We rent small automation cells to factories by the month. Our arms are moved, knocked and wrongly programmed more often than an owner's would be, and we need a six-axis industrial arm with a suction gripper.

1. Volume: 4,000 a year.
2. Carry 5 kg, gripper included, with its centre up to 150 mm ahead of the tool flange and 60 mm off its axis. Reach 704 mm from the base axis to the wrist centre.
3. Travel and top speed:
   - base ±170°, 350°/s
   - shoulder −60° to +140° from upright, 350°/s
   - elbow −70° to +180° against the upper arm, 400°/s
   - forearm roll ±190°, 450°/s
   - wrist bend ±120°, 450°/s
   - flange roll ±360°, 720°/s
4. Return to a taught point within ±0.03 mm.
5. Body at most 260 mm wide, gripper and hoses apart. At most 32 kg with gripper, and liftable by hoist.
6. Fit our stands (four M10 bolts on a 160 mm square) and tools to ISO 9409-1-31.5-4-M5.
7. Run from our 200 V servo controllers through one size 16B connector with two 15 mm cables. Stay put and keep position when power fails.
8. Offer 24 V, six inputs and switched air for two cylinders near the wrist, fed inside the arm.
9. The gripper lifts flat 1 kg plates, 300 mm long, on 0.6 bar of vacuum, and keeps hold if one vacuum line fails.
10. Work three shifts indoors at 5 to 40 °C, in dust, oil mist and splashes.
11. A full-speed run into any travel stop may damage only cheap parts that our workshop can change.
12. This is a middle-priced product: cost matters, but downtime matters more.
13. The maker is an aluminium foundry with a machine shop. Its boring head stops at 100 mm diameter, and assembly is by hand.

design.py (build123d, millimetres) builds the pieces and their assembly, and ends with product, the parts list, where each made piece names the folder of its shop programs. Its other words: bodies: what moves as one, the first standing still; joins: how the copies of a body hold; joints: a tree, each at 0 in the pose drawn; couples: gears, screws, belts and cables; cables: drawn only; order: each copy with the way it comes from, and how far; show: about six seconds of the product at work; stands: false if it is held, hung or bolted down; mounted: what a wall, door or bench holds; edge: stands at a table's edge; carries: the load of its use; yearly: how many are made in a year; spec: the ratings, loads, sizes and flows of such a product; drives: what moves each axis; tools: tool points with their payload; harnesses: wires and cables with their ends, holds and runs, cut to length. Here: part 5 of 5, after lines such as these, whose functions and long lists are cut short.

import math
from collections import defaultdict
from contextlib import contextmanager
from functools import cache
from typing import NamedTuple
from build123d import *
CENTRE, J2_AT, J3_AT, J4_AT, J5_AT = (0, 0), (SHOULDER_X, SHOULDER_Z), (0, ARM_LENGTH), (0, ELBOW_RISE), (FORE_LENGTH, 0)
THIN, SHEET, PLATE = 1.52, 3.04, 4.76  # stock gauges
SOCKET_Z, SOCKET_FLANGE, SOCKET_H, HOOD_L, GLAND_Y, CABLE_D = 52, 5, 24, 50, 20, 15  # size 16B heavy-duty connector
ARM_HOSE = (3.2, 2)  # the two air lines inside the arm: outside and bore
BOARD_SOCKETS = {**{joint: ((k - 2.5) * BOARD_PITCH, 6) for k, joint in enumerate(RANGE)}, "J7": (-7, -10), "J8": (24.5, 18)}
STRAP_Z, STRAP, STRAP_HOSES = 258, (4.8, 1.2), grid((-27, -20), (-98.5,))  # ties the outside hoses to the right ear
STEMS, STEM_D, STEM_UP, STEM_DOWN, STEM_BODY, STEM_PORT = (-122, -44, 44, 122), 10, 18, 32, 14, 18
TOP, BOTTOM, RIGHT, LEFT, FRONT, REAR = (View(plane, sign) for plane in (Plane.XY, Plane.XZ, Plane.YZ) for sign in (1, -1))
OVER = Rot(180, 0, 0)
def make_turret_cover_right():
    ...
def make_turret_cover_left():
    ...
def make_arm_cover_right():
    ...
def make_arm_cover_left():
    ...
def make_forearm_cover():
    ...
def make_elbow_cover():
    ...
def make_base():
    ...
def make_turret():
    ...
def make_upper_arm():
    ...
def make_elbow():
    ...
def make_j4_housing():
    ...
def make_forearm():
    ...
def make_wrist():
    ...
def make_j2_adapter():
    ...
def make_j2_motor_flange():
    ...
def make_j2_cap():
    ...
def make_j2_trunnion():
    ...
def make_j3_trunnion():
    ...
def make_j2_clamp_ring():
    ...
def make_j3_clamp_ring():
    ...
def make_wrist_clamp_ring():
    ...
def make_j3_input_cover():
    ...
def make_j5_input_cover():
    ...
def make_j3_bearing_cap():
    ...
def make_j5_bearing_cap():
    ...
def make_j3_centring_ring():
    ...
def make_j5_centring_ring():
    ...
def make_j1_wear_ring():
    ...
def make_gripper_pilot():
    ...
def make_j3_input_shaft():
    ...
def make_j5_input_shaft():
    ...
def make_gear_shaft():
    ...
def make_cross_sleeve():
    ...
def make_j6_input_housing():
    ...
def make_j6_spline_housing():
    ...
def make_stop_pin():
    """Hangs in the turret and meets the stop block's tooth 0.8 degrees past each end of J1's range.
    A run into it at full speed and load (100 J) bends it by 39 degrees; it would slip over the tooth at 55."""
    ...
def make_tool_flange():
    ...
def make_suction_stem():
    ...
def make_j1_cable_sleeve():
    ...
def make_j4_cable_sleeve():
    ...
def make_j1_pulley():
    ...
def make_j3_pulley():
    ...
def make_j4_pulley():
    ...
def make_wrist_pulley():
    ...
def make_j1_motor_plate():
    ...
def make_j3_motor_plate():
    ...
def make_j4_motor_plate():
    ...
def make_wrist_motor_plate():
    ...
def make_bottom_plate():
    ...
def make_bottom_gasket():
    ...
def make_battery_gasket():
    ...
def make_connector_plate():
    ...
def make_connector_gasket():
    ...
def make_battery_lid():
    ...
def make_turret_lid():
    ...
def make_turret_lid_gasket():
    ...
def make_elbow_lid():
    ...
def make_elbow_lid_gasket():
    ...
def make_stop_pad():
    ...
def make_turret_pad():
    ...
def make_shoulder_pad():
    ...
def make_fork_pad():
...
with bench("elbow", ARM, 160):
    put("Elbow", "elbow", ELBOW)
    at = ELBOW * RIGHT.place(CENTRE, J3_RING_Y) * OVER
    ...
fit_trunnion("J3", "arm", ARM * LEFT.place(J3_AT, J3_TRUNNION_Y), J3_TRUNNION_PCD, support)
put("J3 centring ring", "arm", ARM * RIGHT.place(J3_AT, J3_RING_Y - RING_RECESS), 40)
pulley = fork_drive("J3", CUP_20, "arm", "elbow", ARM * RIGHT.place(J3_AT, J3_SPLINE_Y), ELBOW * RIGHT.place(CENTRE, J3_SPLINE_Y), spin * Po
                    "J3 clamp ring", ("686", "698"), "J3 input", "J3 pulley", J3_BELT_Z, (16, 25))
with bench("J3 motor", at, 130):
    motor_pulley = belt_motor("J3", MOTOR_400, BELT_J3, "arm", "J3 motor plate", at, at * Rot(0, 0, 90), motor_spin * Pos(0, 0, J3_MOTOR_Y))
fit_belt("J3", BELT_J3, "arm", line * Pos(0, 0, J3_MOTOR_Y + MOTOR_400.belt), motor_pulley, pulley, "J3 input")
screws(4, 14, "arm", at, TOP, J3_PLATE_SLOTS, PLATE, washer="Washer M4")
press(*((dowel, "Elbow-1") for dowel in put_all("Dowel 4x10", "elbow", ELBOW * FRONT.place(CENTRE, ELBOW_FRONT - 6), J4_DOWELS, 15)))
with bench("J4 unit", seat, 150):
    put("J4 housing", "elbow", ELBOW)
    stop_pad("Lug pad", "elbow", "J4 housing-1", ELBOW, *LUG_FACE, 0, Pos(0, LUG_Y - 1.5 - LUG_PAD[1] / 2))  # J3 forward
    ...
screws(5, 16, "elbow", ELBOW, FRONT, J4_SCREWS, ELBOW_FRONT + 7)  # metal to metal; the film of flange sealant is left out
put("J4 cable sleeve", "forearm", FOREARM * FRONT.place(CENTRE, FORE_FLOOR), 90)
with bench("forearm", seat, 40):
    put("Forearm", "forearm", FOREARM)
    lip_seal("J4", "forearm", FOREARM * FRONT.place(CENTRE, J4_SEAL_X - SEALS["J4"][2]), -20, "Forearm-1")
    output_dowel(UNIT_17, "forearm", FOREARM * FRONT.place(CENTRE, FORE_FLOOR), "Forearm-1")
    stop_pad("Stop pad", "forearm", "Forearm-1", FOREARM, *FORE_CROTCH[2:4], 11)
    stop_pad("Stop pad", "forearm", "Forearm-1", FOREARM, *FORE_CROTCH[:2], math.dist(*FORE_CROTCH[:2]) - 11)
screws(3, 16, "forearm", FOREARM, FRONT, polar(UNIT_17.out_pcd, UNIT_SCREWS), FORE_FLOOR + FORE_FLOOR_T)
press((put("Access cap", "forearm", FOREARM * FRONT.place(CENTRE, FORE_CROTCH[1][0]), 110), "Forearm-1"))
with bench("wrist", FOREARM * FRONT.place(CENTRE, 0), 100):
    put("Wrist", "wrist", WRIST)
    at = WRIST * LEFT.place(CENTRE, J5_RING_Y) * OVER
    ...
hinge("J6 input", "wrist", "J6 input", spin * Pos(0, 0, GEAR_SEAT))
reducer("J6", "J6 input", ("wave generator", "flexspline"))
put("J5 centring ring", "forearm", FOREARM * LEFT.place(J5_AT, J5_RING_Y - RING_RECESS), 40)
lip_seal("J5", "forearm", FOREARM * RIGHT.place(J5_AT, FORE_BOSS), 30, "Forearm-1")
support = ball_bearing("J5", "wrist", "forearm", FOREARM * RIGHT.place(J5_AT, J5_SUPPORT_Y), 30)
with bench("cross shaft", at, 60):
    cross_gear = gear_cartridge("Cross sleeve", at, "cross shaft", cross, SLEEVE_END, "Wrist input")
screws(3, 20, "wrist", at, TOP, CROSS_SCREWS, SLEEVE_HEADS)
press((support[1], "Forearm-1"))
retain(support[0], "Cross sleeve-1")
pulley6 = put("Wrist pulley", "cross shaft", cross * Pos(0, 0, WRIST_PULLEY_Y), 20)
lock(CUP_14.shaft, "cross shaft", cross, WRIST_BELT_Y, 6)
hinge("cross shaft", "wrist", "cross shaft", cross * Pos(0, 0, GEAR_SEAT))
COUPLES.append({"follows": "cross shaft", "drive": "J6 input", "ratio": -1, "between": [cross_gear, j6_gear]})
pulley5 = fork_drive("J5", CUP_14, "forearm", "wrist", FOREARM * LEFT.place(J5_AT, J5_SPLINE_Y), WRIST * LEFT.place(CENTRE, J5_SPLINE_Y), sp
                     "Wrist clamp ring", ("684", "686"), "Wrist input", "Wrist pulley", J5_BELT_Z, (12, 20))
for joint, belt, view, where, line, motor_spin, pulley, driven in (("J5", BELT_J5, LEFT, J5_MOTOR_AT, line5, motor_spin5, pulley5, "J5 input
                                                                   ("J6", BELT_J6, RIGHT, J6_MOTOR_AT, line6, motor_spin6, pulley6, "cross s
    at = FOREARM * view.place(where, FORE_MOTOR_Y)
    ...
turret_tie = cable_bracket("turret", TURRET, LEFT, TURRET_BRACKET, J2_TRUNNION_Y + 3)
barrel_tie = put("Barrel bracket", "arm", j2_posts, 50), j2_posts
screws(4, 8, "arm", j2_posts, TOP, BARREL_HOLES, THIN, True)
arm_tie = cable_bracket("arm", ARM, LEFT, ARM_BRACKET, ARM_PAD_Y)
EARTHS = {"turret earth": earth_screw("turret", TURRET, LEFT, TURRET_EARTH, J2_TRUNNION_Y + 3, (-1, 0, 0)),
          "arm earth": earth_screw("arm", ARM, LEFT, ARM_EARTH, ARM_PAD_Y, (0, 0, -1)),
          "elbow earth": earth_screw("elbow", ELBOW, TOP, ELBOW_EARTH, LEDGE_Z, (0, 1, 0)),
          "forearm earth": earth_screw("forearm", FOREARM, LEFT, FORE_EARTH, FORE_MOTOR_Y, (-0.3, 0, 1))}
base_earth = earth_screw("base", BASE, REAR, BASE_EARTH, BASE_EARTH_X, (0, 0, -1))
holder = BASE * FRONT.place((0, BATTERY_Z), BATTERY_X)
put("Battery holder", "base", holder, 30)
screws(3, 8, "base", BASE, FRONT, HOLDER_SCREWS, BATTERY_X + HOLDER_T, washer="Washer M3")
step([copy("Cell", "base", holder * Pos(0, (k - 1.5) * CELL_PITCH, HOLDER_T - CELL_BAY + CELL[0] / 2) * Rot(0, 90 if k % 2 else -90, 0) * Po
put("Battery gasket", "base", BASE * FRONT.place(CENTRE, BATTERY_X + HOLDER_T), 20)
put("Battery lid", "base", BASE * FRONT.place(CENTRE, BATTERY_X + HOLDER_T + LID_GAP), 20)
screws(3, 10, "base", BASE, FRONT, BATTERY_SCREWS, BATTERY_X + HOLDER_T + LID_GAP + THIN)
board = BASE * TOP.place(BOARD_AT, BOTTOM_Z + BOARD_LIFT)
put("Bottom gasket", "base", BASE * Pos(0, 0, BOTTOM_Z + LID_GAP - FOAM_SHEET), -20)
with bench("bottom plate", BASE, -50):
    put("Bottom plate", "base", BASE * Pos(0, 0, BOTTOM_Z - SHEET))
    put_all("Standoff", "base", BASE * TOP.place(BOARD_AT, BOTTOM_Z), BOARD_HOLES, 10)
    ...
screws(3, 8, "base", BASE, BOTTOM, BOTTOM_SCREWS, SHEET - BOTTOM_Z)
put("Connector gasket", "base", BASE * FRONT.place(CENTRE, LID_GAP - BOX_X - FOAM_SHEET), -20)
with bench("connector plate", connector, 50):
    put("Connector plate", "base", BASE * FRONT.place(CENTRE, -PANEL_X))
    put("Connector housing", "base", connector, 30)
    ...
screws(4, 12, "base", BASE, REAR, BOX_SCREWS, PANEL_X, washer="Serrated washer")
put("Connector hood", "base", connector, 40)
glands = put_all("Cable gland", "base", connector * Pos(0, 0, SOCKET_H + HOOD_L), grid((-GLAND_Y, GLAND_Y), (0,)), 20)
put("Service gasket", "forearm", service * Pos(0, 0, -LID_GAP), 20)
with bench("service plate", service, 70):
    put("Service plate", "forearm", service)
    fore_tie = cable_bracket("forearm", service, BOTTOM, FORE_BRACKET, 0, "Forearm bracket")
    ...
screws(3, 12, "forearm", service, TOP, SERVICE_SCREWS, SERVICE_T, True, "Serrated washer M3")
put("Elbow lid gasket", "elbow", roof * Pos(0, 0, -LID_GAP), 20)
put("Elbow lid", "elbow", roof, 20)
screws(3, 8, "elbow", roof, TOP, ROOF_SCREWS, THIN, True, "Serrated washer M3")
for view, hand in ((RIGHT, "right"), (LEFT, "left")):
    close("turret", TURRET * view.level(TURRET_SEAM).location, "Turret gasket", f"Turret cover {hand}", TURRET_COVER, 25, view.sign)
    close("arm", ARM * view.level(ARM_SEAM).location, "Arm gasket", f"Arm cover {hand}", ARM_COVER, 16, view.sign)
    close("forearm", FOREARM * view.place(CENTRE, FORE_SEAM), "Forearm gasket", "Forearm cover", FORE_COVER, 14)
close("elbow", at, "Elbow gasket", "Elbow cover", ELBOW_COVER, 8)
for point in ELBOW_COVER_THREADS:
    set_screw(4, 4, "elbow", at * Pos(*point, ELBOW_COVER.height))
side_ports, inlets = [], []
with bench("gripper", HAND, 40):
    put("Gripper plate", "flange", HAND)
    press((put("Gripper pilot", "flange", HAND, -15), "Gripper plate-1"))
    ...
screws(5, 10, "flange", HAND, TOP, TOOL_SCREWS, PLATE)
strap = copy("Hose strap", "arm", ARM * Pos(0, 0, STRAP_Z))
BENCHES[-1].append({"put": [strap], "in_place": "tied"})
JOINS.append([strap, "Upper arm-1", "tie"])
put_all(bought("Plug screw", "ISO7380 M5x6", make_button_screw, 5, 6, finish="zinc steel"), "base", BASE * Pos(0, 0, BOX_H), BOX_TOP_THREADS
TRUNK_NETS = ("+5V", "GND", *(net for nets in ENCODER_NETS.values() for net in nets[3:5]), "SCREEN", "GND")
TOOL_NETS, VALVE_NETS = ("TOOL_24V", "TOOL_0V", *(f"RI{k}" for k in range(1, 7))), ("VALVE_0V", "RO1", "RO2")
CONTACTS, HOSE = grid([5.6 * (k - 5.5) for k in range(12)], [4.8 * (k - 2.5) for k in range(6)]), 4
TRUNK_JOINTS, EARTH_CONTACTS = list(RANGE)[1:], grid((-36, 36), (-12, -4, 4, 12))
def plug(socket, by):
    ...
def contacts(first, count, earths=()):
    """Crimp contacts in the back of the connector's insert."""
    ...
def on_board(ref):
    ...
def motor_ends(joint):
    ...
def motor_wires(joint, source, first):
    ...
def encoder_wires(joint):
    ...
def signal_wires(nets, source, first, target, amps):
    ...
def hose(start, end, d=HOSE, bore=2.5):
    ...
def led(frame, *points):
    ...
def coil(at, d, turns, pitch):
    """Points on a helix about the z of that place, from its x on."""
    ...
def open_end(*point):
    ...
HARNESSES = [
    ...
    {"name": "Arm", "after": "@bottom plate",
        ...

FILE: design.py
     "runs": [["contacts", 110, *led(BASE, (-76, -6, 62)), "base"], ["air 1", 135, *led(BASE, (-74, -20, 66)), "hoses"], ["air 2", 140, *led(BASE, (-74, 4, 76)), "hoses"],
              ["hoses", 730, *led(BASE, (-14, -10, 46), (-4, -6, 84), (-3, -4, 130), (-3, -5, 200)), *led(TURRET, (14, -12, 232)), *coil(TURRET * TOP.place(CENTRE, 218, -60) * OVER, 90, 1.375, 4),
               *led(TURRET, (-22, 62, 222), (-10, 80, 240)), "turret"],
              *([f"{joint} board", length, *led(board, (BOARD_SOCKETS[joint][0] - 18, BOARD_SOCKETS[joint][1], 42)), *led(BASE, (-58, -30, 54), (-74, -14, 38)), "base"]
                for joint, length in zip(TRUNK_JOINTS, (140, 135, 145, 165, 190))),
              ["base", 335, *led(BASE, (-14, 7, 42), (-2, 3, 80), (0, 0, 130)), *led(TURRET, (0, 0, 200), (-4, 24, 231), (-8, 58, 234), (-1, 82, 248)), "turret"],
              ["turret", 205, *led(TURRET, (32, 90, 310), (48, 93, 352), (78, 94, 368), (97, 90, 352)), "barrel"],
              ["turret", 65, "turret earth"],
              ["barrel", 60, *led(ARM, (12, 85, -24)), "J2 power"], ["barrel", 100, *led(ARM, (14, 81, -30), (30, 89, -6)), "J2 encoder"],
              {"via": ["barrel", 52, "post", 248, *led(ARM, (-30, 15, -42), (-48, 0, -10), (-46, 4, 42), (-42, 16, 90)), "window", 94, "arm"], "cover": "ties"},
              ["window", 95, *led(ARM, (-8, 80, 134)), "J3 power"], ["window", 95, *led(ARM, (-10, 78, 146)), "J3 encoder"], ["window", 80, "arm earth"],
              ["arm", 250, *led(ARM, (0, 84, 265), (0, 62, 298)), *led(ELBOW, (-4, 28, -2), (-36, 14, -4)), "elbow"],
              ["elbow", 75, *led(ELBOW, (-42, 30, 62)), "J4 power"], ["elbow", 58, *led(ELBOW, (-48, 24, 58)), "J4 encoder"],
              ["elbow", 105, *led(ELBOW, (-48, 4, 56), (-20, 6, 58), (2, 8, 58)), "elbow earth"],
              ["elbow", 68, *led(ELBOW, (-56, 20, 50), (-46, 8, 64)), "ledge", 162, *led(ELBOW, (30, 0, 75)), *led(FOREARM, (100, 0, 0)), "forearm"],
              ["ledge", 540, *led(FOREARM, (30, -3, 0), (100, -4, 0), (114, -14, -6)), *coil(FOREARM * FRONT.place(CENTRE, 116, 240), 62, 1.5, 7), "inlets"],
              *(["inlets", 23, f"valve air {k}"] for k in (1, 2)),
              *(["forearm", length, end] for end, length in {"J5 power": 48, "J5 encoder": 56, "valves": 60, "tool": 85, "forearm earth": 68, "service earth": 70}.items()),
              ["forearm", 96, *led(FOREARM, (162, 4, 26)), "J6 power"], ["forearm", 106, *led(FOREARM, (163, 14, 25)), "J6 encoder"]],
     "wires": [*(wire for k, joint in enumerate(TRUNK_JOINTS) for wire in motor_wires(joint, "contacts", 6 * k) + encoder_wires(joint)),
               *(["PE", f"contacts.{k}", f"{end}.1", "AWG20 PTFE flex green-yellow", 0] for k, end in enumerate(EARTHS, 42)),
               *signal_wires(TOOL_NETS, "contacts", 30, "tool", 0.5), *signal_wires(VALVE_NETS, "contacts", 38, "valves", 0.04)],
     "cables": [hose(f"air {k}", f"valve air {k}", *ARM_HOSE) for k in (1, 2)]},
    {"name": "J1 power", "after": "@bottom plate", "ends": {"contacts": contacts(66, 6), "J1 power": motor_ends("J1")["J1 power"]},
     "runs": [["contacts", 110, *led(BASE, (-72, 40, 78)), "J1 power"]], "wires": motor_wires("J1", "contacts", 0)},
    {"name": "J1 encoder", "after": "@bottom plate", "ends": {name: motor_ends("J1")[name] for name in ("J1 board", "J1 encoder")},
     "runs": [["J1 board", 155, *led(BASE, (-34, -24, 56), (-46, 10, 56), (-62, 38, 32)), "J1 encoder"]], "wires": encoder_wires("J1")},
    {"name": "Signals", "after": "@bottom plate", "ends": {"contacts": contacts(48, 16), "board": on_board("J7")},
     "runs": [{"via": ["contacts", 185, *led(BASE, (-66, -4, 84), (-20, -46, 76)), "board"], "cover": "twisted"}], "wires": signal_wires(TRUNK_NETS, "contacts", 0, "board", 0.6)},
    {"name": "Base earth", "after": "@bottom plate", "ends": {"contacts": contacts(0, 0, EARTH_CONTACTS[2:4]), "base": base_earth, "plate": bottom_earth},
     "runs": [["contacts", 90, *led(BASE, (-80, -42, 72)), "base"], ["contacts", 120, *led(BASE, (-72, -48, 48)), "plate"]],
     "wires": [["PE", f"contacts.{k}", f"{end}.1", "AWG18 PTFE flex green-yellow", 0] for k, end in enumerate(("base", "plate"), 1)]},
    {"name": "Cells", "after": "@bottom plate",
     "ends": {"holder": {**plug(("Battery holder-1", holder * BOTTOM.place((-18, 0), 14.3)), "lead"), "pitch": 4}, "board": on_board("J8")},
     "runs": [["holder", 85, "board"]], "wires": signal_wires(("CELLS", "GND"), "holder", 0, "board", 0.01)},
]
for k, (name, kind, amps) in enumerate((("Power cable", "37x0.5 screened robot cable", 3.3), ("Signal cable", "28x0.25 screened robot cable", 0.6))):
    at = PLACES["Cable gland"][k] * Pos(0, 0, GLAND_H)
    HARNESSES.append({"name": name, "ends": {"hood": {"on": "Connector housing-1", "drawn": glands[k], "by": "heavy-duty 36", "at": spot(at, 0, 0, 0), "out": heading(at, 0, 0, 1)},
                                            "controller": open_end(-325, 44 + 16 * k, -180)},
                      "runs": [["hood", 310 - 10 * k, *led(BASE, (-288, 12 + 19 * k, 20), (-320, 28 + 17 * k, -70)), "controller"]],
                      "cables": [{"kind": kind, "d": CABLE_D, "from": "hood", "to": "controller", "amps": amps}]})
HARNESSES.append({"name": "Earth", "ends": {"screw": outside_earth, "controller": open_end(-308, 52, -180)},
                  "runs": [["screw", 440, *led(BASE, (-150, 62, 62), (-215, 40, 32), (-280, 34, 2), (-303, 40, -70)), "controller"]],
                  "wires": [["PE", "screw.1", "controller.1", "4 mm2 green-yellow"]]})

FITTINGS = [plug((part, at * Pos(0, 0, FITTING_H)), "fitting") for part, at in side_ports]

for k, side in enumerate((1, -1)):  # each of the two vacuum circuits feeds an inner stem, and from there the far outer one
    HARNESSES.append({"name": f"Cup link {k + 1}", "ends": {"a": FITTINGS[k], "b": FITTINGS[k + 2]}, "cables": [hose("a", "b")],
                      "runs": [["a", 145, *led(HAND, ((STEMS[k] + STEMS[k + 2]) / 2, side * 32, 36)), "b"]]})


def dressed(body, frame, point, way):
    return [body, spot(frame, *point), heading(frame, *way)]


# The cell's two vacuum hoses come from its ejectors and are strapped to the upper arm. They are cut for the cell's moves, and must come
# off before J1, J5 or J6 runs to its end. They are drawn only and are no harness
CELL_HOSES = [{"d": HOSE, "finish": "#c4bfae plastic",
               "through": [dressed("base", BASE, (-98 - 5 * k, 232, 4), (0.2, -1, 0.9)), *rise,
                           dressed("arm", ARM, (-64, -85 - 5 * k, 163), (0.1, -0.3, 1)), dressed("arm", ARM, (*STRAP_HOSES[k], STRAP_Z), (0.8, -0.03, 1)),
                           dressed("forearm", FOREARM, (203, -88, 8 - 6 * k), (1, 0.16, 0.2)), dressed("forearm", FOREARM, (320 + 6 * k, -80, 12 - 38 * k), (1, 0.3 * k, -0.3 - 0.9 * k)),
                           dressed("flange", inlets[k][1], (0, 0, FITTING_H), (0, 0, -1))]}
              for k, rise in enumerate(([dressed("turret", TURRET, (-94, 12, 232), (0.7, -0.3, 1)), dressed("arm", ARM, (-78, -35, -31), (0.05, -0.2, 1))],
                                        [dressed("base", BASE, (-105, 72, 164), (0, -0.9, 1)), dressed("turret", TURRET, (-72, -48, 256), (0.6, -0.1, 1)),
                                         dressed("arm", ARM, (-74, -53, 20), (0, -0.05, 1))]))]

if __name__ == "__main__":
    assembly = Compound(children=[
        PLACES["Base"][0] * make_base(),  # Base-1
        PLACES["J1 wear ring"][0] * make_j1_wear_ring(),  # J1 wear ring-1
        PLACES["J1 reducer housing"][0] * MAKERS["J1 reducer housing"](),  # J1 reducer housing-1
        PLACES["J1 reducer output"][0] * MAKERS["J1 reducer output"](),  # J1 reducer output-1
        PLACES["J1 reducer input"][0] * MAKERS["J1 reducer input"](),  # J1 reducer input-1
        *[at * part for part in [MAKERS["Screw M4x20"]()] for at in PLACES["Screw M4x20"]],  # Screw M4x20
        PLACES["J1 pulley"][0] * make_j1_pulley(),  # J1 pulley-1
        *[at * part for part in [MAKERS["Screw M3x16"]()] for at in PLACES["Screw M3x16"]],  # Screw M3x16
        PLACES["J1 motor plate"][0] * make_j1_motor_plate(),  # J1 motor plate-1
        PLACES["Motor 500 W stator"][0] * MAKERS["Motor 500 W stator"](),  # Motor 500 W stator-1
        PLACES["Motor 500 W brake"][0] * MAKERS["Motor 500 W brake"](),  # Motor 500 W brake-1
        PLACES["Motor 500 W encoder"][0] * MAKERS["Motor 500 W encoder"](),  # Motor 500 W encoder-1
        PLACES["Motor 500 W rotor"][0] * MAKERS["Motor 500 W rotor"](),  # Motor 500 W rotor-1
        *[at * part for part in [MAKERS["Screw M4x12"]()] for at in PLACES["Screw M4x12"]],  # Screw M4x12
        *[at * part for part in [MAKERS["Motor pulley 20T"]()] for at in PLACES["Motor pulley 20T"]],  # Motor pulley 20T
        *[at * part for part in [MAKERS["Set screw M4x5"]()] for at in PLACES["Set screw M4x5"]],  # Set screw M4x5
        PLACES["J1 belt"][0] * MAKERS["J1 belt"](),  # J1 belt-1
        *[at * part for part in [MAKERS["Washer M5"]()] for at in PLACES["Washer M5"]],  # Washer M5
        *[at * part for part in [MAKERS["Screw M5x16"]()] for at in PLACES["Screw M5x16"]],  # Screw M5x16
        *[at * part for part in [MAKERS["Dowel 5x16"]()] for at in PLACES["Dowel 5x16"]],  # Dowel 5x16
        PLACES["Stop block"][0] * make_stop_block(),  # Stop block-1
        *[at * part for part in [MAKERS["Screw M5x12"]()] for at in PLACES["Screw M5x12"]],  # Screw M5x12
        PLACES["J1 cable sleeve"][0] * make_j1_cable_sleeve(),  # J1 cable sleeve-1
        PLACES["Turret"][0] * make_turret(),  # Turret-1
        PLACES["J1 lip seal"][0] * MAKERS["J1 lip seal"](),  # J1 lip seal-1
        *[at * part for part in [MAKERS["Dowel 4x10"]()] for at in PLACES["Dowel 4x10"]],  # Dowel 4x10
        PLACES["Stop pin"][0] * make_stop_pin(),  # Stop pin-1
        PLACES["Set screw M4x8"][0] * MAKERS["Set screw M4x8"](),  # Set screw M4x8-1
        PLACES["Turret pad"][0] * make_turret_pad(),  # Turret pad-1
        *[at * part for part in [MAKERS["Screw M4x16"]()] for at in PLACES["Screw M4x16"]],  # Screw M4x16
        PLACES["Turret lid gasket"][0] * make_turret_lid_gasket(),  # Turret lid gasket-1
        PLACES["Turret lid"][0] * make_turret_lid(),  # Turret lid-1
        *[at * part for part in [MAKERS["Button screw M4x8"]()] for at in PLACES["Button screw M4x8"]],  # Button screw M4x8
        PLACES["Upper arm"][0] * make_upper_arm(),  # Upper arm-1
        PLACES["J2 support bearing inner ring"][0] * MAKERS["J2 support bearing inner ring"](),  # J2 support bearing inner ring-1
        PLACES["J2 support bearing outer ring"][0] * MAKERS["J2 support bearing outer ring"](),  # J2 support bearing outer ring-1
        PLACES["J2 lip seal"][0] * MAKERS["J2 lip seal"](),  # J2 lip seal-1
        PLACES["Fork pad"][0] * make_fork_pad(),  # Fork pad-1
        *[at * part for part in [make_shoulder_pad()] for at in PLACES["Shoulder pad"]],  # Shoulder pad
        PLACES["J2 trunnion"][0] * make_j2_trunnion(),  # J2 trunnion-1
        PLACES["J2 O-ring"][0] * MAKERS["J2 O-ring"](),  # J2 O-ring-1
        *[at * part for part in [MAKERS["Screw M4x10"]()] for at in PLACES["Screw M4x10"]],  # Screw M4x10
        PLACES["J2 adapter"][0] * make_j2_adapter(),  # J2 adapter-1
        *[at * part for part in [MAKERS["Screw M4x25"]()] for at in PLACES["Screw M4x25"]],  # Screw M4x25
        PLACES["J2 circular spline"][0] * MAKERS["J2 circular spline"](),  # J2 circular spline-1
        PLACES["J2 roller inner ring"][0] * MAKERS["J2 roller inner ring"](),  # J2 roller inner ring-1
        PLACES["J2 roller outer ring"][0] * MAKERS["J2 roller outer ring"](),  # J2 roller outer ring-1
        *[at * part for part in [MAKERS["Screw M4x30"]()] for at in PLACES["Screw M4x30"]],  # Screw M4x30
        PLACES["J2 face O-ring"][0] * MAKERS["J2 face O-ring"](),  # J2 face O-ring-1
        PLACES["J2 cap"][0] * make_j2_cap(),  # J2 cap-1
        PLACES["J2 flexspline"][0] * MAKERS["J2 flexspline"](),  # J2 flexspline-1
        PLACES["J2 clamp ring"][0] * make_j2_clamp_ring(),  # J2 clamp ring-1
        *[at * part for part in [MAKERS["Screw M6x16"]()] for at in PLACES["Screw M6x16"]],  # Screw M6x16
        PLACES["J2 motor flange"][0] * make_j2_motor_flange(),  # J2 motor flange-1
        PLACES["J2 motor O-ring"][0] * MAKERS["J2 motor O-ring"](),  # J2 motor O-ring-1
        PLACES["J2 motor 500 W stator"][0] * MAKERS["J2 motor 500 W stator"](),  # J2 motor 500 W stator-1
        PLACES["J2 motor 500 W brake"][0] * MAKERS["J2 motor 500 W brake"](),  # J2 motor 500 W brake-1
        PLACES["J2 motor 500 W encoder"][0] * MAKERS["J2 motor 500 W encoder"](),  # J2 motor 500 W encoder-1
        PLACES["J2 motor 500 W rotor"][0] * MAKERS["J2 motor 500 W rotor"](),  # J2 motor 500 W rotor-1
        *[at * part for part in [MAKERS["Screw M4x14"]()] for at in PLACES["Screw M4x14"]],  # Screw M4x14
        *[at * part for part in [MAKERS["Bracket post"]()] for at in PLACES["Bracket post"]],  # Bracket post
        PLACES["J2 wave generator"][0] * MAKERS["J2 wave generator"](),  # J2 wave generator-1
        PLACES["End washer"][0] * MAKERS["End washer"](),  # End washer-1
        PLACES["Elbow"][0] * make_elbow(),  # Elbow-1
        PLACES["J3 roller inner ring"][0] * MAKERS["J3 roller inner ring"](),  # J3 roller inner ring-1
        PLACES["J3 roller outer ring"][0] * MAKERS["J3 roller outer ring"](),  # J3 roller outer ring-1
        PLACES["J3 support bearing inner ring"][0] * MAKERS["J3 support bearing inner ring"](),  # J3 support bearing inner ring-1
        PLACES["J3 support bearing outer ring"][0] * MAKERS["J3 support bearing outer ring"](),  # J3 support bearing outer ring-1
        PLACES["J3 lip seal"][0] * MAKERS["J3 lip seal"](),  # J3 lip seal-1
        PLACES["Elbow bracket"][0] * make_elbow_bracket(),  # Elbow bracket-1
        *[at * part for part in [MAKERS["Clinch nut"]()] for at in PLACES["Clinch nut"]],  # Clinch nut
        *[at * part for part in [MAKERS["Sealing washer"]()] for at in PLACES["Sealing washer"]],  # Sealing washer
        *[at * part for part in [MAKERS["Button screw M3x10"]()] for at in PLACES["Button screw M3x10"]],  # Button screw M3x10
        *[at * part for part in [make_cable_bracket()] for at in PLACES["Cable bracket"]],  # Cable bracket
        *[at * part for part in [MAKERS["Screw M3x6"]()] for at in PLACES["Screw M3x6"]],  # Screw M3x6
        *[at * part for part in [MAKERS["Set screw M4x6"]()] for at in PLACES["Set screw M4x6"]],  # Set screw M4x6
        PLACES["J3 trunnion"][0] * make_j3_trunnion(),  # J3 trunnion-1
        PLACES["J3 O-ring"][0] * MAKERS["J3 O-ring"](),  # J3 O-ring-1
        PLACES["J3 centring ring"][0] * make_j3_centring_ring(),  # J3 centring ring-1
        PLACES["J3 circular spline"][0] * MAKERS["J3 circular spline"](),  # J3 circular spline-1
        PLACES["J3 flexspline"][0] * MAKERS["J3 flexspline"](),  # J3 flexspline-1
        PLACES["J3 clamp ring"][0] * make_j3_clamp_ring(),  # J3 clamp ring-1
        *[at * part for part in [MAKERS["Bearing 686 inner ring"]()] for at in PLACES["Bearing 686 inner ring"]],  # Bearing 686 inner ring
        *[at * part for part in [MAKERS["Bearing 686 outer ring"]()] for at in PLACES["Bearing 686 outer ring"]],  # Bearing 686 outer ring
        PLACES["J3 input cover"][0] * make_j3_input_cover(),  # J3 input cover-1
        PLACES["Bearing 698 inner ring"][0] * MAKERS["Bearing 698 inner ring"](),  # Bearing 698 inner ring-1
        PLACES["Bearing 698 outer ring"][0] * MAKERS["Bearing 698 outer ring"](),  # Bearing 698 outer ring-1
        PLACES["J3 input shaft"][0] * make_j3_input_shaft(),  # J3 input shaft-1
        PLACES["J3 bearing cap"][0] * make_j3_bearing_cap(),  # J3 bearing cap-1
        PLACES["J3 input lip seal"][0] * MAKERS["J3 input lip seal"](),  # J3 input lip seal-1
        *[at * part for part in [MAKERS["Button screw M3x5"]()] for at in PLACES["Button screw M3x5"]],  # Button screw M3x5
        PLACES["J3 wave generator"][0] * MAKERS["J3 wave generator"](),  # J3 wave generator-1
        PLACES["J3 face O-ring"][0] * MAKERS["J3 face O-ring"](),  # J3 face O-ring-1
        *[at * part for part in [MAKERS["Screw M3x25"]()] for at in PLACES["Screw M3x25"]],  # Screw M3x25
        *[at * part for part in [MAKERS["Set screw M3x4"]()] for at in PLACES["Set screw M3x4"]],  # Set screw M3x4
        PLACES["J3 pulley"][0] * make_j3_pulley(),  # J3 pulley-1
        PLACES["J3 motor plate"][0] * make_j3_motor_plate(),  # J3 motor plate-1
        PLACES["Motor 400 W stator"][0] * MAKERS["Motor 400 W stator"](),  # Motor 400 W stator-1
        PLACES["Motor 400 W brake"][0] * MAKERS["Motor 400 W brake"](),  # Motor 400 W brake-1
        PLACES["Motor 400 W encoder"][0] * MAKERS["Motor 400 W encoder"](),  # Motor 400 W encoder-1
        PLACES["Motor 400 W rotor"][0] * MAKERS["Motor 400 W rotor"](),  # Motor 400 W rotor-1
        PLACES["J3 belt"][0] * MAKERS["J3 belt"](),  # J3 belt-1
        *[at * part for part in [MAKERS["Washer M4"]()] for at in PLACES["Washer M4"]],  # Washer M4
        PLACES["J4 housing"][0] * make_j4_housing(),  # J4 housing-1
        PLACES["Lug pad"][0] * make_lug_pad(),  # Lug pad-1
        PLACES["J4 reducer housing"][0] * MAKERS["J4 reducer housing"](),  # J4 reducer housing-1
        PLACES["J4 reducer output"][0] * MAKERS["J4 reducer output"](),  # J4 reducer output-1
        PLACES["J4 reducer input"][0] * MAKERS["J4 reducer input"](),  # J4 reducer input-1
        PLACES["J4 pulley"][0] * make_j4_pulley(),  # J4 pulley-1
        *[at * part for part in [MAKERS["Screw M3x12"]()] for at in PLACES["Screw M3x12"]],  # Screw M3x12
        PLACES["J4 motor plate"][0] * make_j4_motor_plate(),  # J4 motor plate-1
        *[at * part for part in [MAKERS["Motor 100 W stator"]()] for at in PLACES["Motor 100 W stator"]],  # Motor 100 W stator
        *[at * part for part in [MAKERS["Motor 100 W brake"]()] for at in PLACES["Motor 100 W brake"]],  # Motor 100 W brake
        *[at * part for part in [MAKERS["Motor 100 W encoder"]()] for at in PLACES["Motor 100 W encoder"]],  # Motor 100 W encoder
        *[at * part for part in [MAKERS["Motor 100 W rotor"]()] for at in PLACES["Motor 100 W rotor"]],  # Motor 100 W rotor
        *[at * part for part in [MAKERS["Screw M3x8"]()] for at in PLACES["Screw M3x8"]],  # Screw M3x8
        *[at * part for part in [MAKERS["Motor pulley 16T"]()] for at in PLACES["Motor pulley 16T"]],  # Motor pulley 16T
        PLACES["J4 belt"][0] * MAKERS["J4 belt"](),  # J4 belt-1
        PLACES["J4 cable sleeve"][0] * make_j4_cable_sleeve(),  # J4 cable sleeve-1
        PLACES["Forearm"][0] * make_forearm(),  # Forearm-1
        PLACES["J4 lip seal"][0] * MAKERS["J4 lip seal"](),  # J4 lip seal-1
        PLACES["Dowel 3x10"][0] * MAKERS["Dowel 3x10"](),  # Dowel 3x10-1
        *[at * part for part in [make_stop_pad()] for at in PLACES["Stop pad"]],  # Stop pad
        PLACES["Access cap"][0] * MAKERS["Access cap"](),  # Access cap-1
        PLACES["Wrist"][0] * make_wrist(),  # Wrist-1
        PLACES["J5 roller inner ring"][0] * MAKERS["J5 roller inner ring"](),  # J5 roller inner ring-1
        PLACES["J5 roller outer ring"][0] * MAKERS["J5 roller outer ring"](),  # J5 roller outer ring-1
        PLACES["Tool flange"][0] * make_tool_flange(),  # Tool flange-1
        PLACES["J6 flexspline"][0] * MAKERS["J6 flexspline"](),  # J6 flexspline-1
        *[at * part for part in [make_wrist_clamp_ring()] for at in PLACES["Wrist clamp ring"]],  # Wrist clamp ring
        PLACES["Tool flange face O-ring"][0] * MAKERS["Tool flange face O-ring"](),  # Tool flange face O-ring-1
        PLACES["J6 roller inner ring"][0] * MAKERS["J6 roller inner ring"](),  # J6 roller inner ring-1
        PLACES["J6 roller outer ring"][0] * MAKERS["J6 roller outer ring"](),  # J6 roller outer ring-1
        PLACES["J6 face O-ring"][0] * MAKERS["J6 face O-ring"](),  # J6 face O-ring-1
        PLACES["J6 spline housing"][0] * make_j6_spline_housing(),  # J6 spline housing-1
        PLACES["J6 circular spline"][0] * MAKERS["J6 circular spline"](),  # J6 circular spline-1
        PLACES["J6 input housing"][0] * make_j6_input_housing(),  # J6 input housing-1
        *[at * part for part in [make_gear_shaft()] for at in PLACES["Gear shaft"]],  # Gear shaft
        *[at * part for part in [MAKERS["Mitre gear"]()] for at in PLACES["Mitre gear"]],  # Mitre gear
        PLACES["J6 wave generator"][0] * MAKERS["J6 wave generator"](),  # J6 wave generator-1
        *[at * part for part in [MAKERS["Screw M3x14"]()] for at in PLACES["Screw M3x14"]],  # Screw M3x14
        *[at * part for part in [MAKERS["Screw M3x18"]()] for at in PLACES["Screw M3x18"]],  # Screw M3x18
        *[at * part for part in [MAKERS["Set screw M4x4"]()] for at in PLACES["Set screw M4x4"]],  # Set screw M4x4
        *[at * part for part in [MAKERS["Blanking plug"]()] for at in PLACES["Blanking plug"]],  # Blanking plug
        PLACES["J5 centring ring"][0] * make_j5_centring_ring(),  # J5 centring ring-1
        PLACES["J5 lip seal"][0] * MAKERS["J5 lip seal"](),  # J5 lip seal-1
        PLACES["J5 support bearing inner ring"][0] * MAKERS["J5 support bearing inner ring"](),  # J5 support bearing inner ring-1
        PLACES["J5 support bearing outer ring"][0] * MAKERS["J5 support bearing outer ring"](),  # J5 support bearing outer ring-1
        PLACES["Cross sleeve"][0] * make_cross_sleeve(),  # Cross sleeve-1
        *[at * part for part in [MAKERS["Wrist input lip seal"]()] for at in PLACES["Wrist input lip seal"]],  # Wrist input lip seal
        *[at * part for part in [MAKERS["Screw M3x20"]()] for at in PLACES["Screw M3x20"]],  # Screw M3x20
        *[at * part for part in [make_wrist_pulley()] for at in PLACES["Wrist pulley"]],  # Wrist pulley
        *[at * part for part in [MAKERS["Set screw M3x6"]()] for at in PLACES["Set screw M3x6"]],  # Set screw M3x6
        PLACES["J5 circular spline"][0] * MAKERS["J5 circular spline"](),  # J5 circular spline-1
        PLACES["J5 flexspline"][0] * MAKERS["J5 flexspline"](),  # J5 flexspline-1
        PLACES["Bearing 684 inner ring"][0] * MAKERS["Bearing 684 inner ring"](),  # Bearing 684 inner ring-1

        PLACES["Bearing 684 outer ring"][0] * MAKERS["Bearing 684 outer ring"](),  # Bearing 684 outer ring-1
        PLACES["J5 input cover"][0] * make_j5_input_cover(),  # J5 input cover-1
        PLACES["J5 input shaft"][0] * make_j5_input_shaft(),  # J5 input shaft-1
        PLACES["J5 bearing cap"][0] * make_j5_bearing_cap(),  # J5 bearing cap-1
        PLACES["J5 wave generator"][0] * MAKERS["J5 wave generator"](),  # J5 wave generator-1
        PLACES["J5 face O-ring"][0] * MAKERS["J5 face O-ring"](),  # J5 face O-ring-1
        *[at * part for part in [make_wrist_motor_plate()] for at in PLACES["Wrist motor plate"]],  # Wrist motor plate
        PLACES["J5 belt"][0] * MAKERS["J5 belt"](),  # J5 belt-1
        *[at * part for part in [MAKERS["Washer M3"]()] for at in PLACES["Washer M3"]],  # Washer M3
        *[at * part for part in [MAKERS["Screw M3x10"]()] for at in PLACES["Screw M3x10"]],  # Screw M3x10
        PLACES["Motor pulley 17T"][0] * MAKERS["Motor pulley 17T"](),  # Motor pulley 17T-1
        PLACES["J6 belt"][0] * MAKERS["J6 belt"](),  # J6 belt-1
        PLACES["Barrel bracket"][0] * make_barrel_bracket(),  # Barrel bracket-1
        *[at * part for part in [MAKERS["Serrated washer"]()] for at in PLACES["Serrated washer"]],  # Serrated washer
        *[at * part for part in [MAKERS["Screw M4x6"]()] for at in PLACES["Screw M4x6"]],  # Screw M4x6
        PLACES["Battery holder"][0] * MAKERS["Battery holder"](),  # Battery holder-1
        *[at * part for part in [MAKERS["Cell"]()] for at in PLACES["Cell"]],  # Cell
        PLACES["Battery gasket"][0] * make_battery_gasket(),  # Battery gasket-1
        PLACES["Battery lid"][0] * make_battery_lid(),  # Battery lid-1
        PLACES["Bottom gasket"][0] * make_bottom_gasket(),  # Bottom gasket-1
        PLACES["Bottom plate"][0] * make_bottom_plate(),  # Bottom plate-1
        *[at * part for part in [MAKERS["Standoff"]()] for at in PLACES["Standoff"]],  # Standoff
        PLACES["Junction board"][0] * make_junction_board(),  # Junction board-1
        PLACES["Connector gasket"][0] * make_connector_gasket(),  # Connector gasket-1
        PLACES["Connector plate"][0] * make_connector_plate(),  # Connector plate-1
        PLACES["Connector housing"][0] * MAKERS["Connector housing"](),  # Connector housing-1
        *[at * part for part in [MAKERS["Air port"]()] for at in PLACES["Air port"]],  # Air port
        *[at * part for part in [MAKERS["Air port nut"]()] for at in PLACES["Air port nut"]],  # Air port nut
        PLACES["Connector hood"][0] * MAKERS["Connector hood"](),  # Connector hood-1
        *[at * part for part in [MAKERS["Cable gland"]()] for at in PLACES["Cable gland"]],  # Cable gland
        PLACES["Service gasket"][0] * make_service_gasket(),  # Service gasket-1
        PLACES["Service plate"][0] * make_service_plate(),  # Service plate-1
        PLACES["Forearm bracket"][0] * make_forearm_bracket(),  # Forearm bracket-1
        PLACES["Valve block"][0] * MAKERS["Valve block"](),  # Valve block-1
        *[at * part for part in [MAKERS["Button screw M3x12"]()] for at in PLACES["Button screw M3x12"]],  # Button screw M3x12
        PLACES["Tool socket"][0] * MAKERS["Tool socket"](),  # Tool socket-1
        *[at * part for part in [MAKERS["Serrated washer M3"]()] for at in PLACES["Serrated washer M3"]],  # Serrated washer M3
        PLACES["Elbow lid gasket"][0] * make_elbow_lid_gasket(),  # Elbow lid gasket-1
        PLACES["Elbow lid"][0] * make_elbow_lid(),  # Elbow lid-1
        *[at * part for part in [MAKERS["Button screw M3x8"]()] for at in PLACES["Button screw M3x8"]],  # Button screw M3x8
        *[at * part for part in [make_turret_gasket()] for at in PLACES["Turret gasket"]],  # Turret gasket
        PLACES["Turret cover right"][0] * make_turret_cover_right(),  # Turret cover right-1
        *[at * part for part in [make_arm_gasket()] for at in PLACES["Arm gasket"]],  # Arm gasket
        PLACES["Arm cover right"][0] * make_arm_cover_right(),  # Arm cover right-1
        *[at * part for part in [make_forearm_gasket()] for at in PLACES["Forearm gasket"]],  # Forearm gasket
        *[at * part for part in [make_forearm_cover()] for at in PLACES["Forearm cover"]],  # Forearm cover
        PLACES["Turret cover left"][0] * make_turret_cover_left(),  # Turret cover left-1
        PLACES["Arm cover left"][0] * make_arm_cover_left(),  # Arm cover left-1
        PLACES["Elbow gasket"][0] * make_elbow_gasket(),  # Elbow gasket-1
        PLACES["Elbow cover"][0] * make_elbow_cover(),  # Elbow cover-1
        PLACES["Gripper plate"][0] * make_gripper_plate(),  # Gripper plate-1
        PLACES["Gripper pilot"][0] * make_gripper_pilot(),  # Gripper pilot-1
        PLACES["Dowel 5x10"][0] * MAKERS["Dowel 5x10"](),  # Dowel 5x10-1
        *[at * part for part in [make_suction_stem()] for at in PLACES["Suction stem"]],  # Suction stem
        *[at * part for part in [MAKERS["Stem nut"]()] for at in PLACES["Stem nut"]],  # Stem nut
        *[at * part for part in [MAKERS["Suction cup"]()] for at in PLACES["Suction cup"]],  # Suction cup
        *[at * part for part in [MAKERS["Push-in fitting"]()] for at in PLACES["Push-in fitting"]],  # Push-in fitting
        *[at * part for part in [MAKERS["Push-in elbow"]()] for at in PLACES["Push-in elbow"]],  # Push-in elbow
        *[at * part for part in [MAKERS["Screw M5x10"]()] for at in PLACES["Screw M5x10"]],  # Screw M5x10
        PLACES["Hose strap"][0] * MAKERS["Hose strap"](),  # Hose strap-1
        *[at * part for part in [MAKERS["Plug screw"]()] for at in PLACES["Plug screw"]],  # Plug screw
    ])

# Each rating is what the reducer bears, or less where the motor gives less at 65% efficiency. J2, J3 and J5 are rated under their reducers' largest average torque.
RATINGS = {"J1": (51, 127, 350), "J2": (100, 204, 350), "J3": (55, 96, 400), "J4": (16, 34, 450), "J5": (13.5, 30, 450), "J6": (7, 23, 720)}  # N m rated and peak, degrees a second
product = {
    "name": "Six-axis industrial robot arm, 5 kg, with suction gripper",
    "yearly": 4000,
    "pieces": PIECES,
    "bodies": dict(BODIES),
    "joins": JOINS,
    "joints": JOINTS,
    "couples": COUPLES,
    "order": BENCHES[0],
    "drives": [{"joint": joint, "by": DRIVES[joint], "rated": rated, "peak": peak, "speed": speed, "brake": True, **({"with": "J5"} if joint == "J6" else {})}
               for joint, (rated, peak, speed) in RATINGS.items()],
    "tools": [{"on": "Tool flange-1", "at": spot(HAND, 0, 0, 0), "payload_kg": 5}],  # the flange's rating; the four cups of this gripper are for work of 1 kg
    "carries": [{"on": ["Tool flange-1"], "newtons": 50}],
    "harnesses": HARNESSES,
    "cables": CELL_HOSES,
    "stands": False,
    "mounted": ["Base-1"],
    "edge": [0, -1, 230],
    "show": [{"move": {"J2": 16, "J3": -2, "J5": 18}, "seconds": 0.8},
             {"move": {"J2": -86, "J3": -32, "J5": -54}, "seconds": 1.2},
             {"move": {"J1": 50, "J4": 70, "J5": -20, "J6": 45}, "seconds": 0.9},
             {"move": {"J1": 100, "J2": -20, "J3": 0, "J4": 0, "J5": -20, "J6": 100}, "seconds": 1.1},
             {"move": {"J2": 16, "J3": -2, "J5": 18}, "seconds": 0.7},
             {"move": {"J2": -20, "J3": 0, "J5": -20}, "seconds": 0.6},
             {"move": {"J1": 0, "J2": 0, "J5": 0, "J6": 0}, "seconds": 1.1}],
    "spec": {"grams": 28200,
             "volts": 200,
             "flows": [{"of": "air", "bar": 0.6, "in": spot(inlets[0][1], 0, 0, FITTING_H - 2), "out": spot(HAND, STEMS[1], 0, PLATE + STEM_DOWN + 8), "bore": 2}],
             "mates": [["Tool flange-1", "PCD 31.5"], ["Base-1", "holes 160"]]},
}
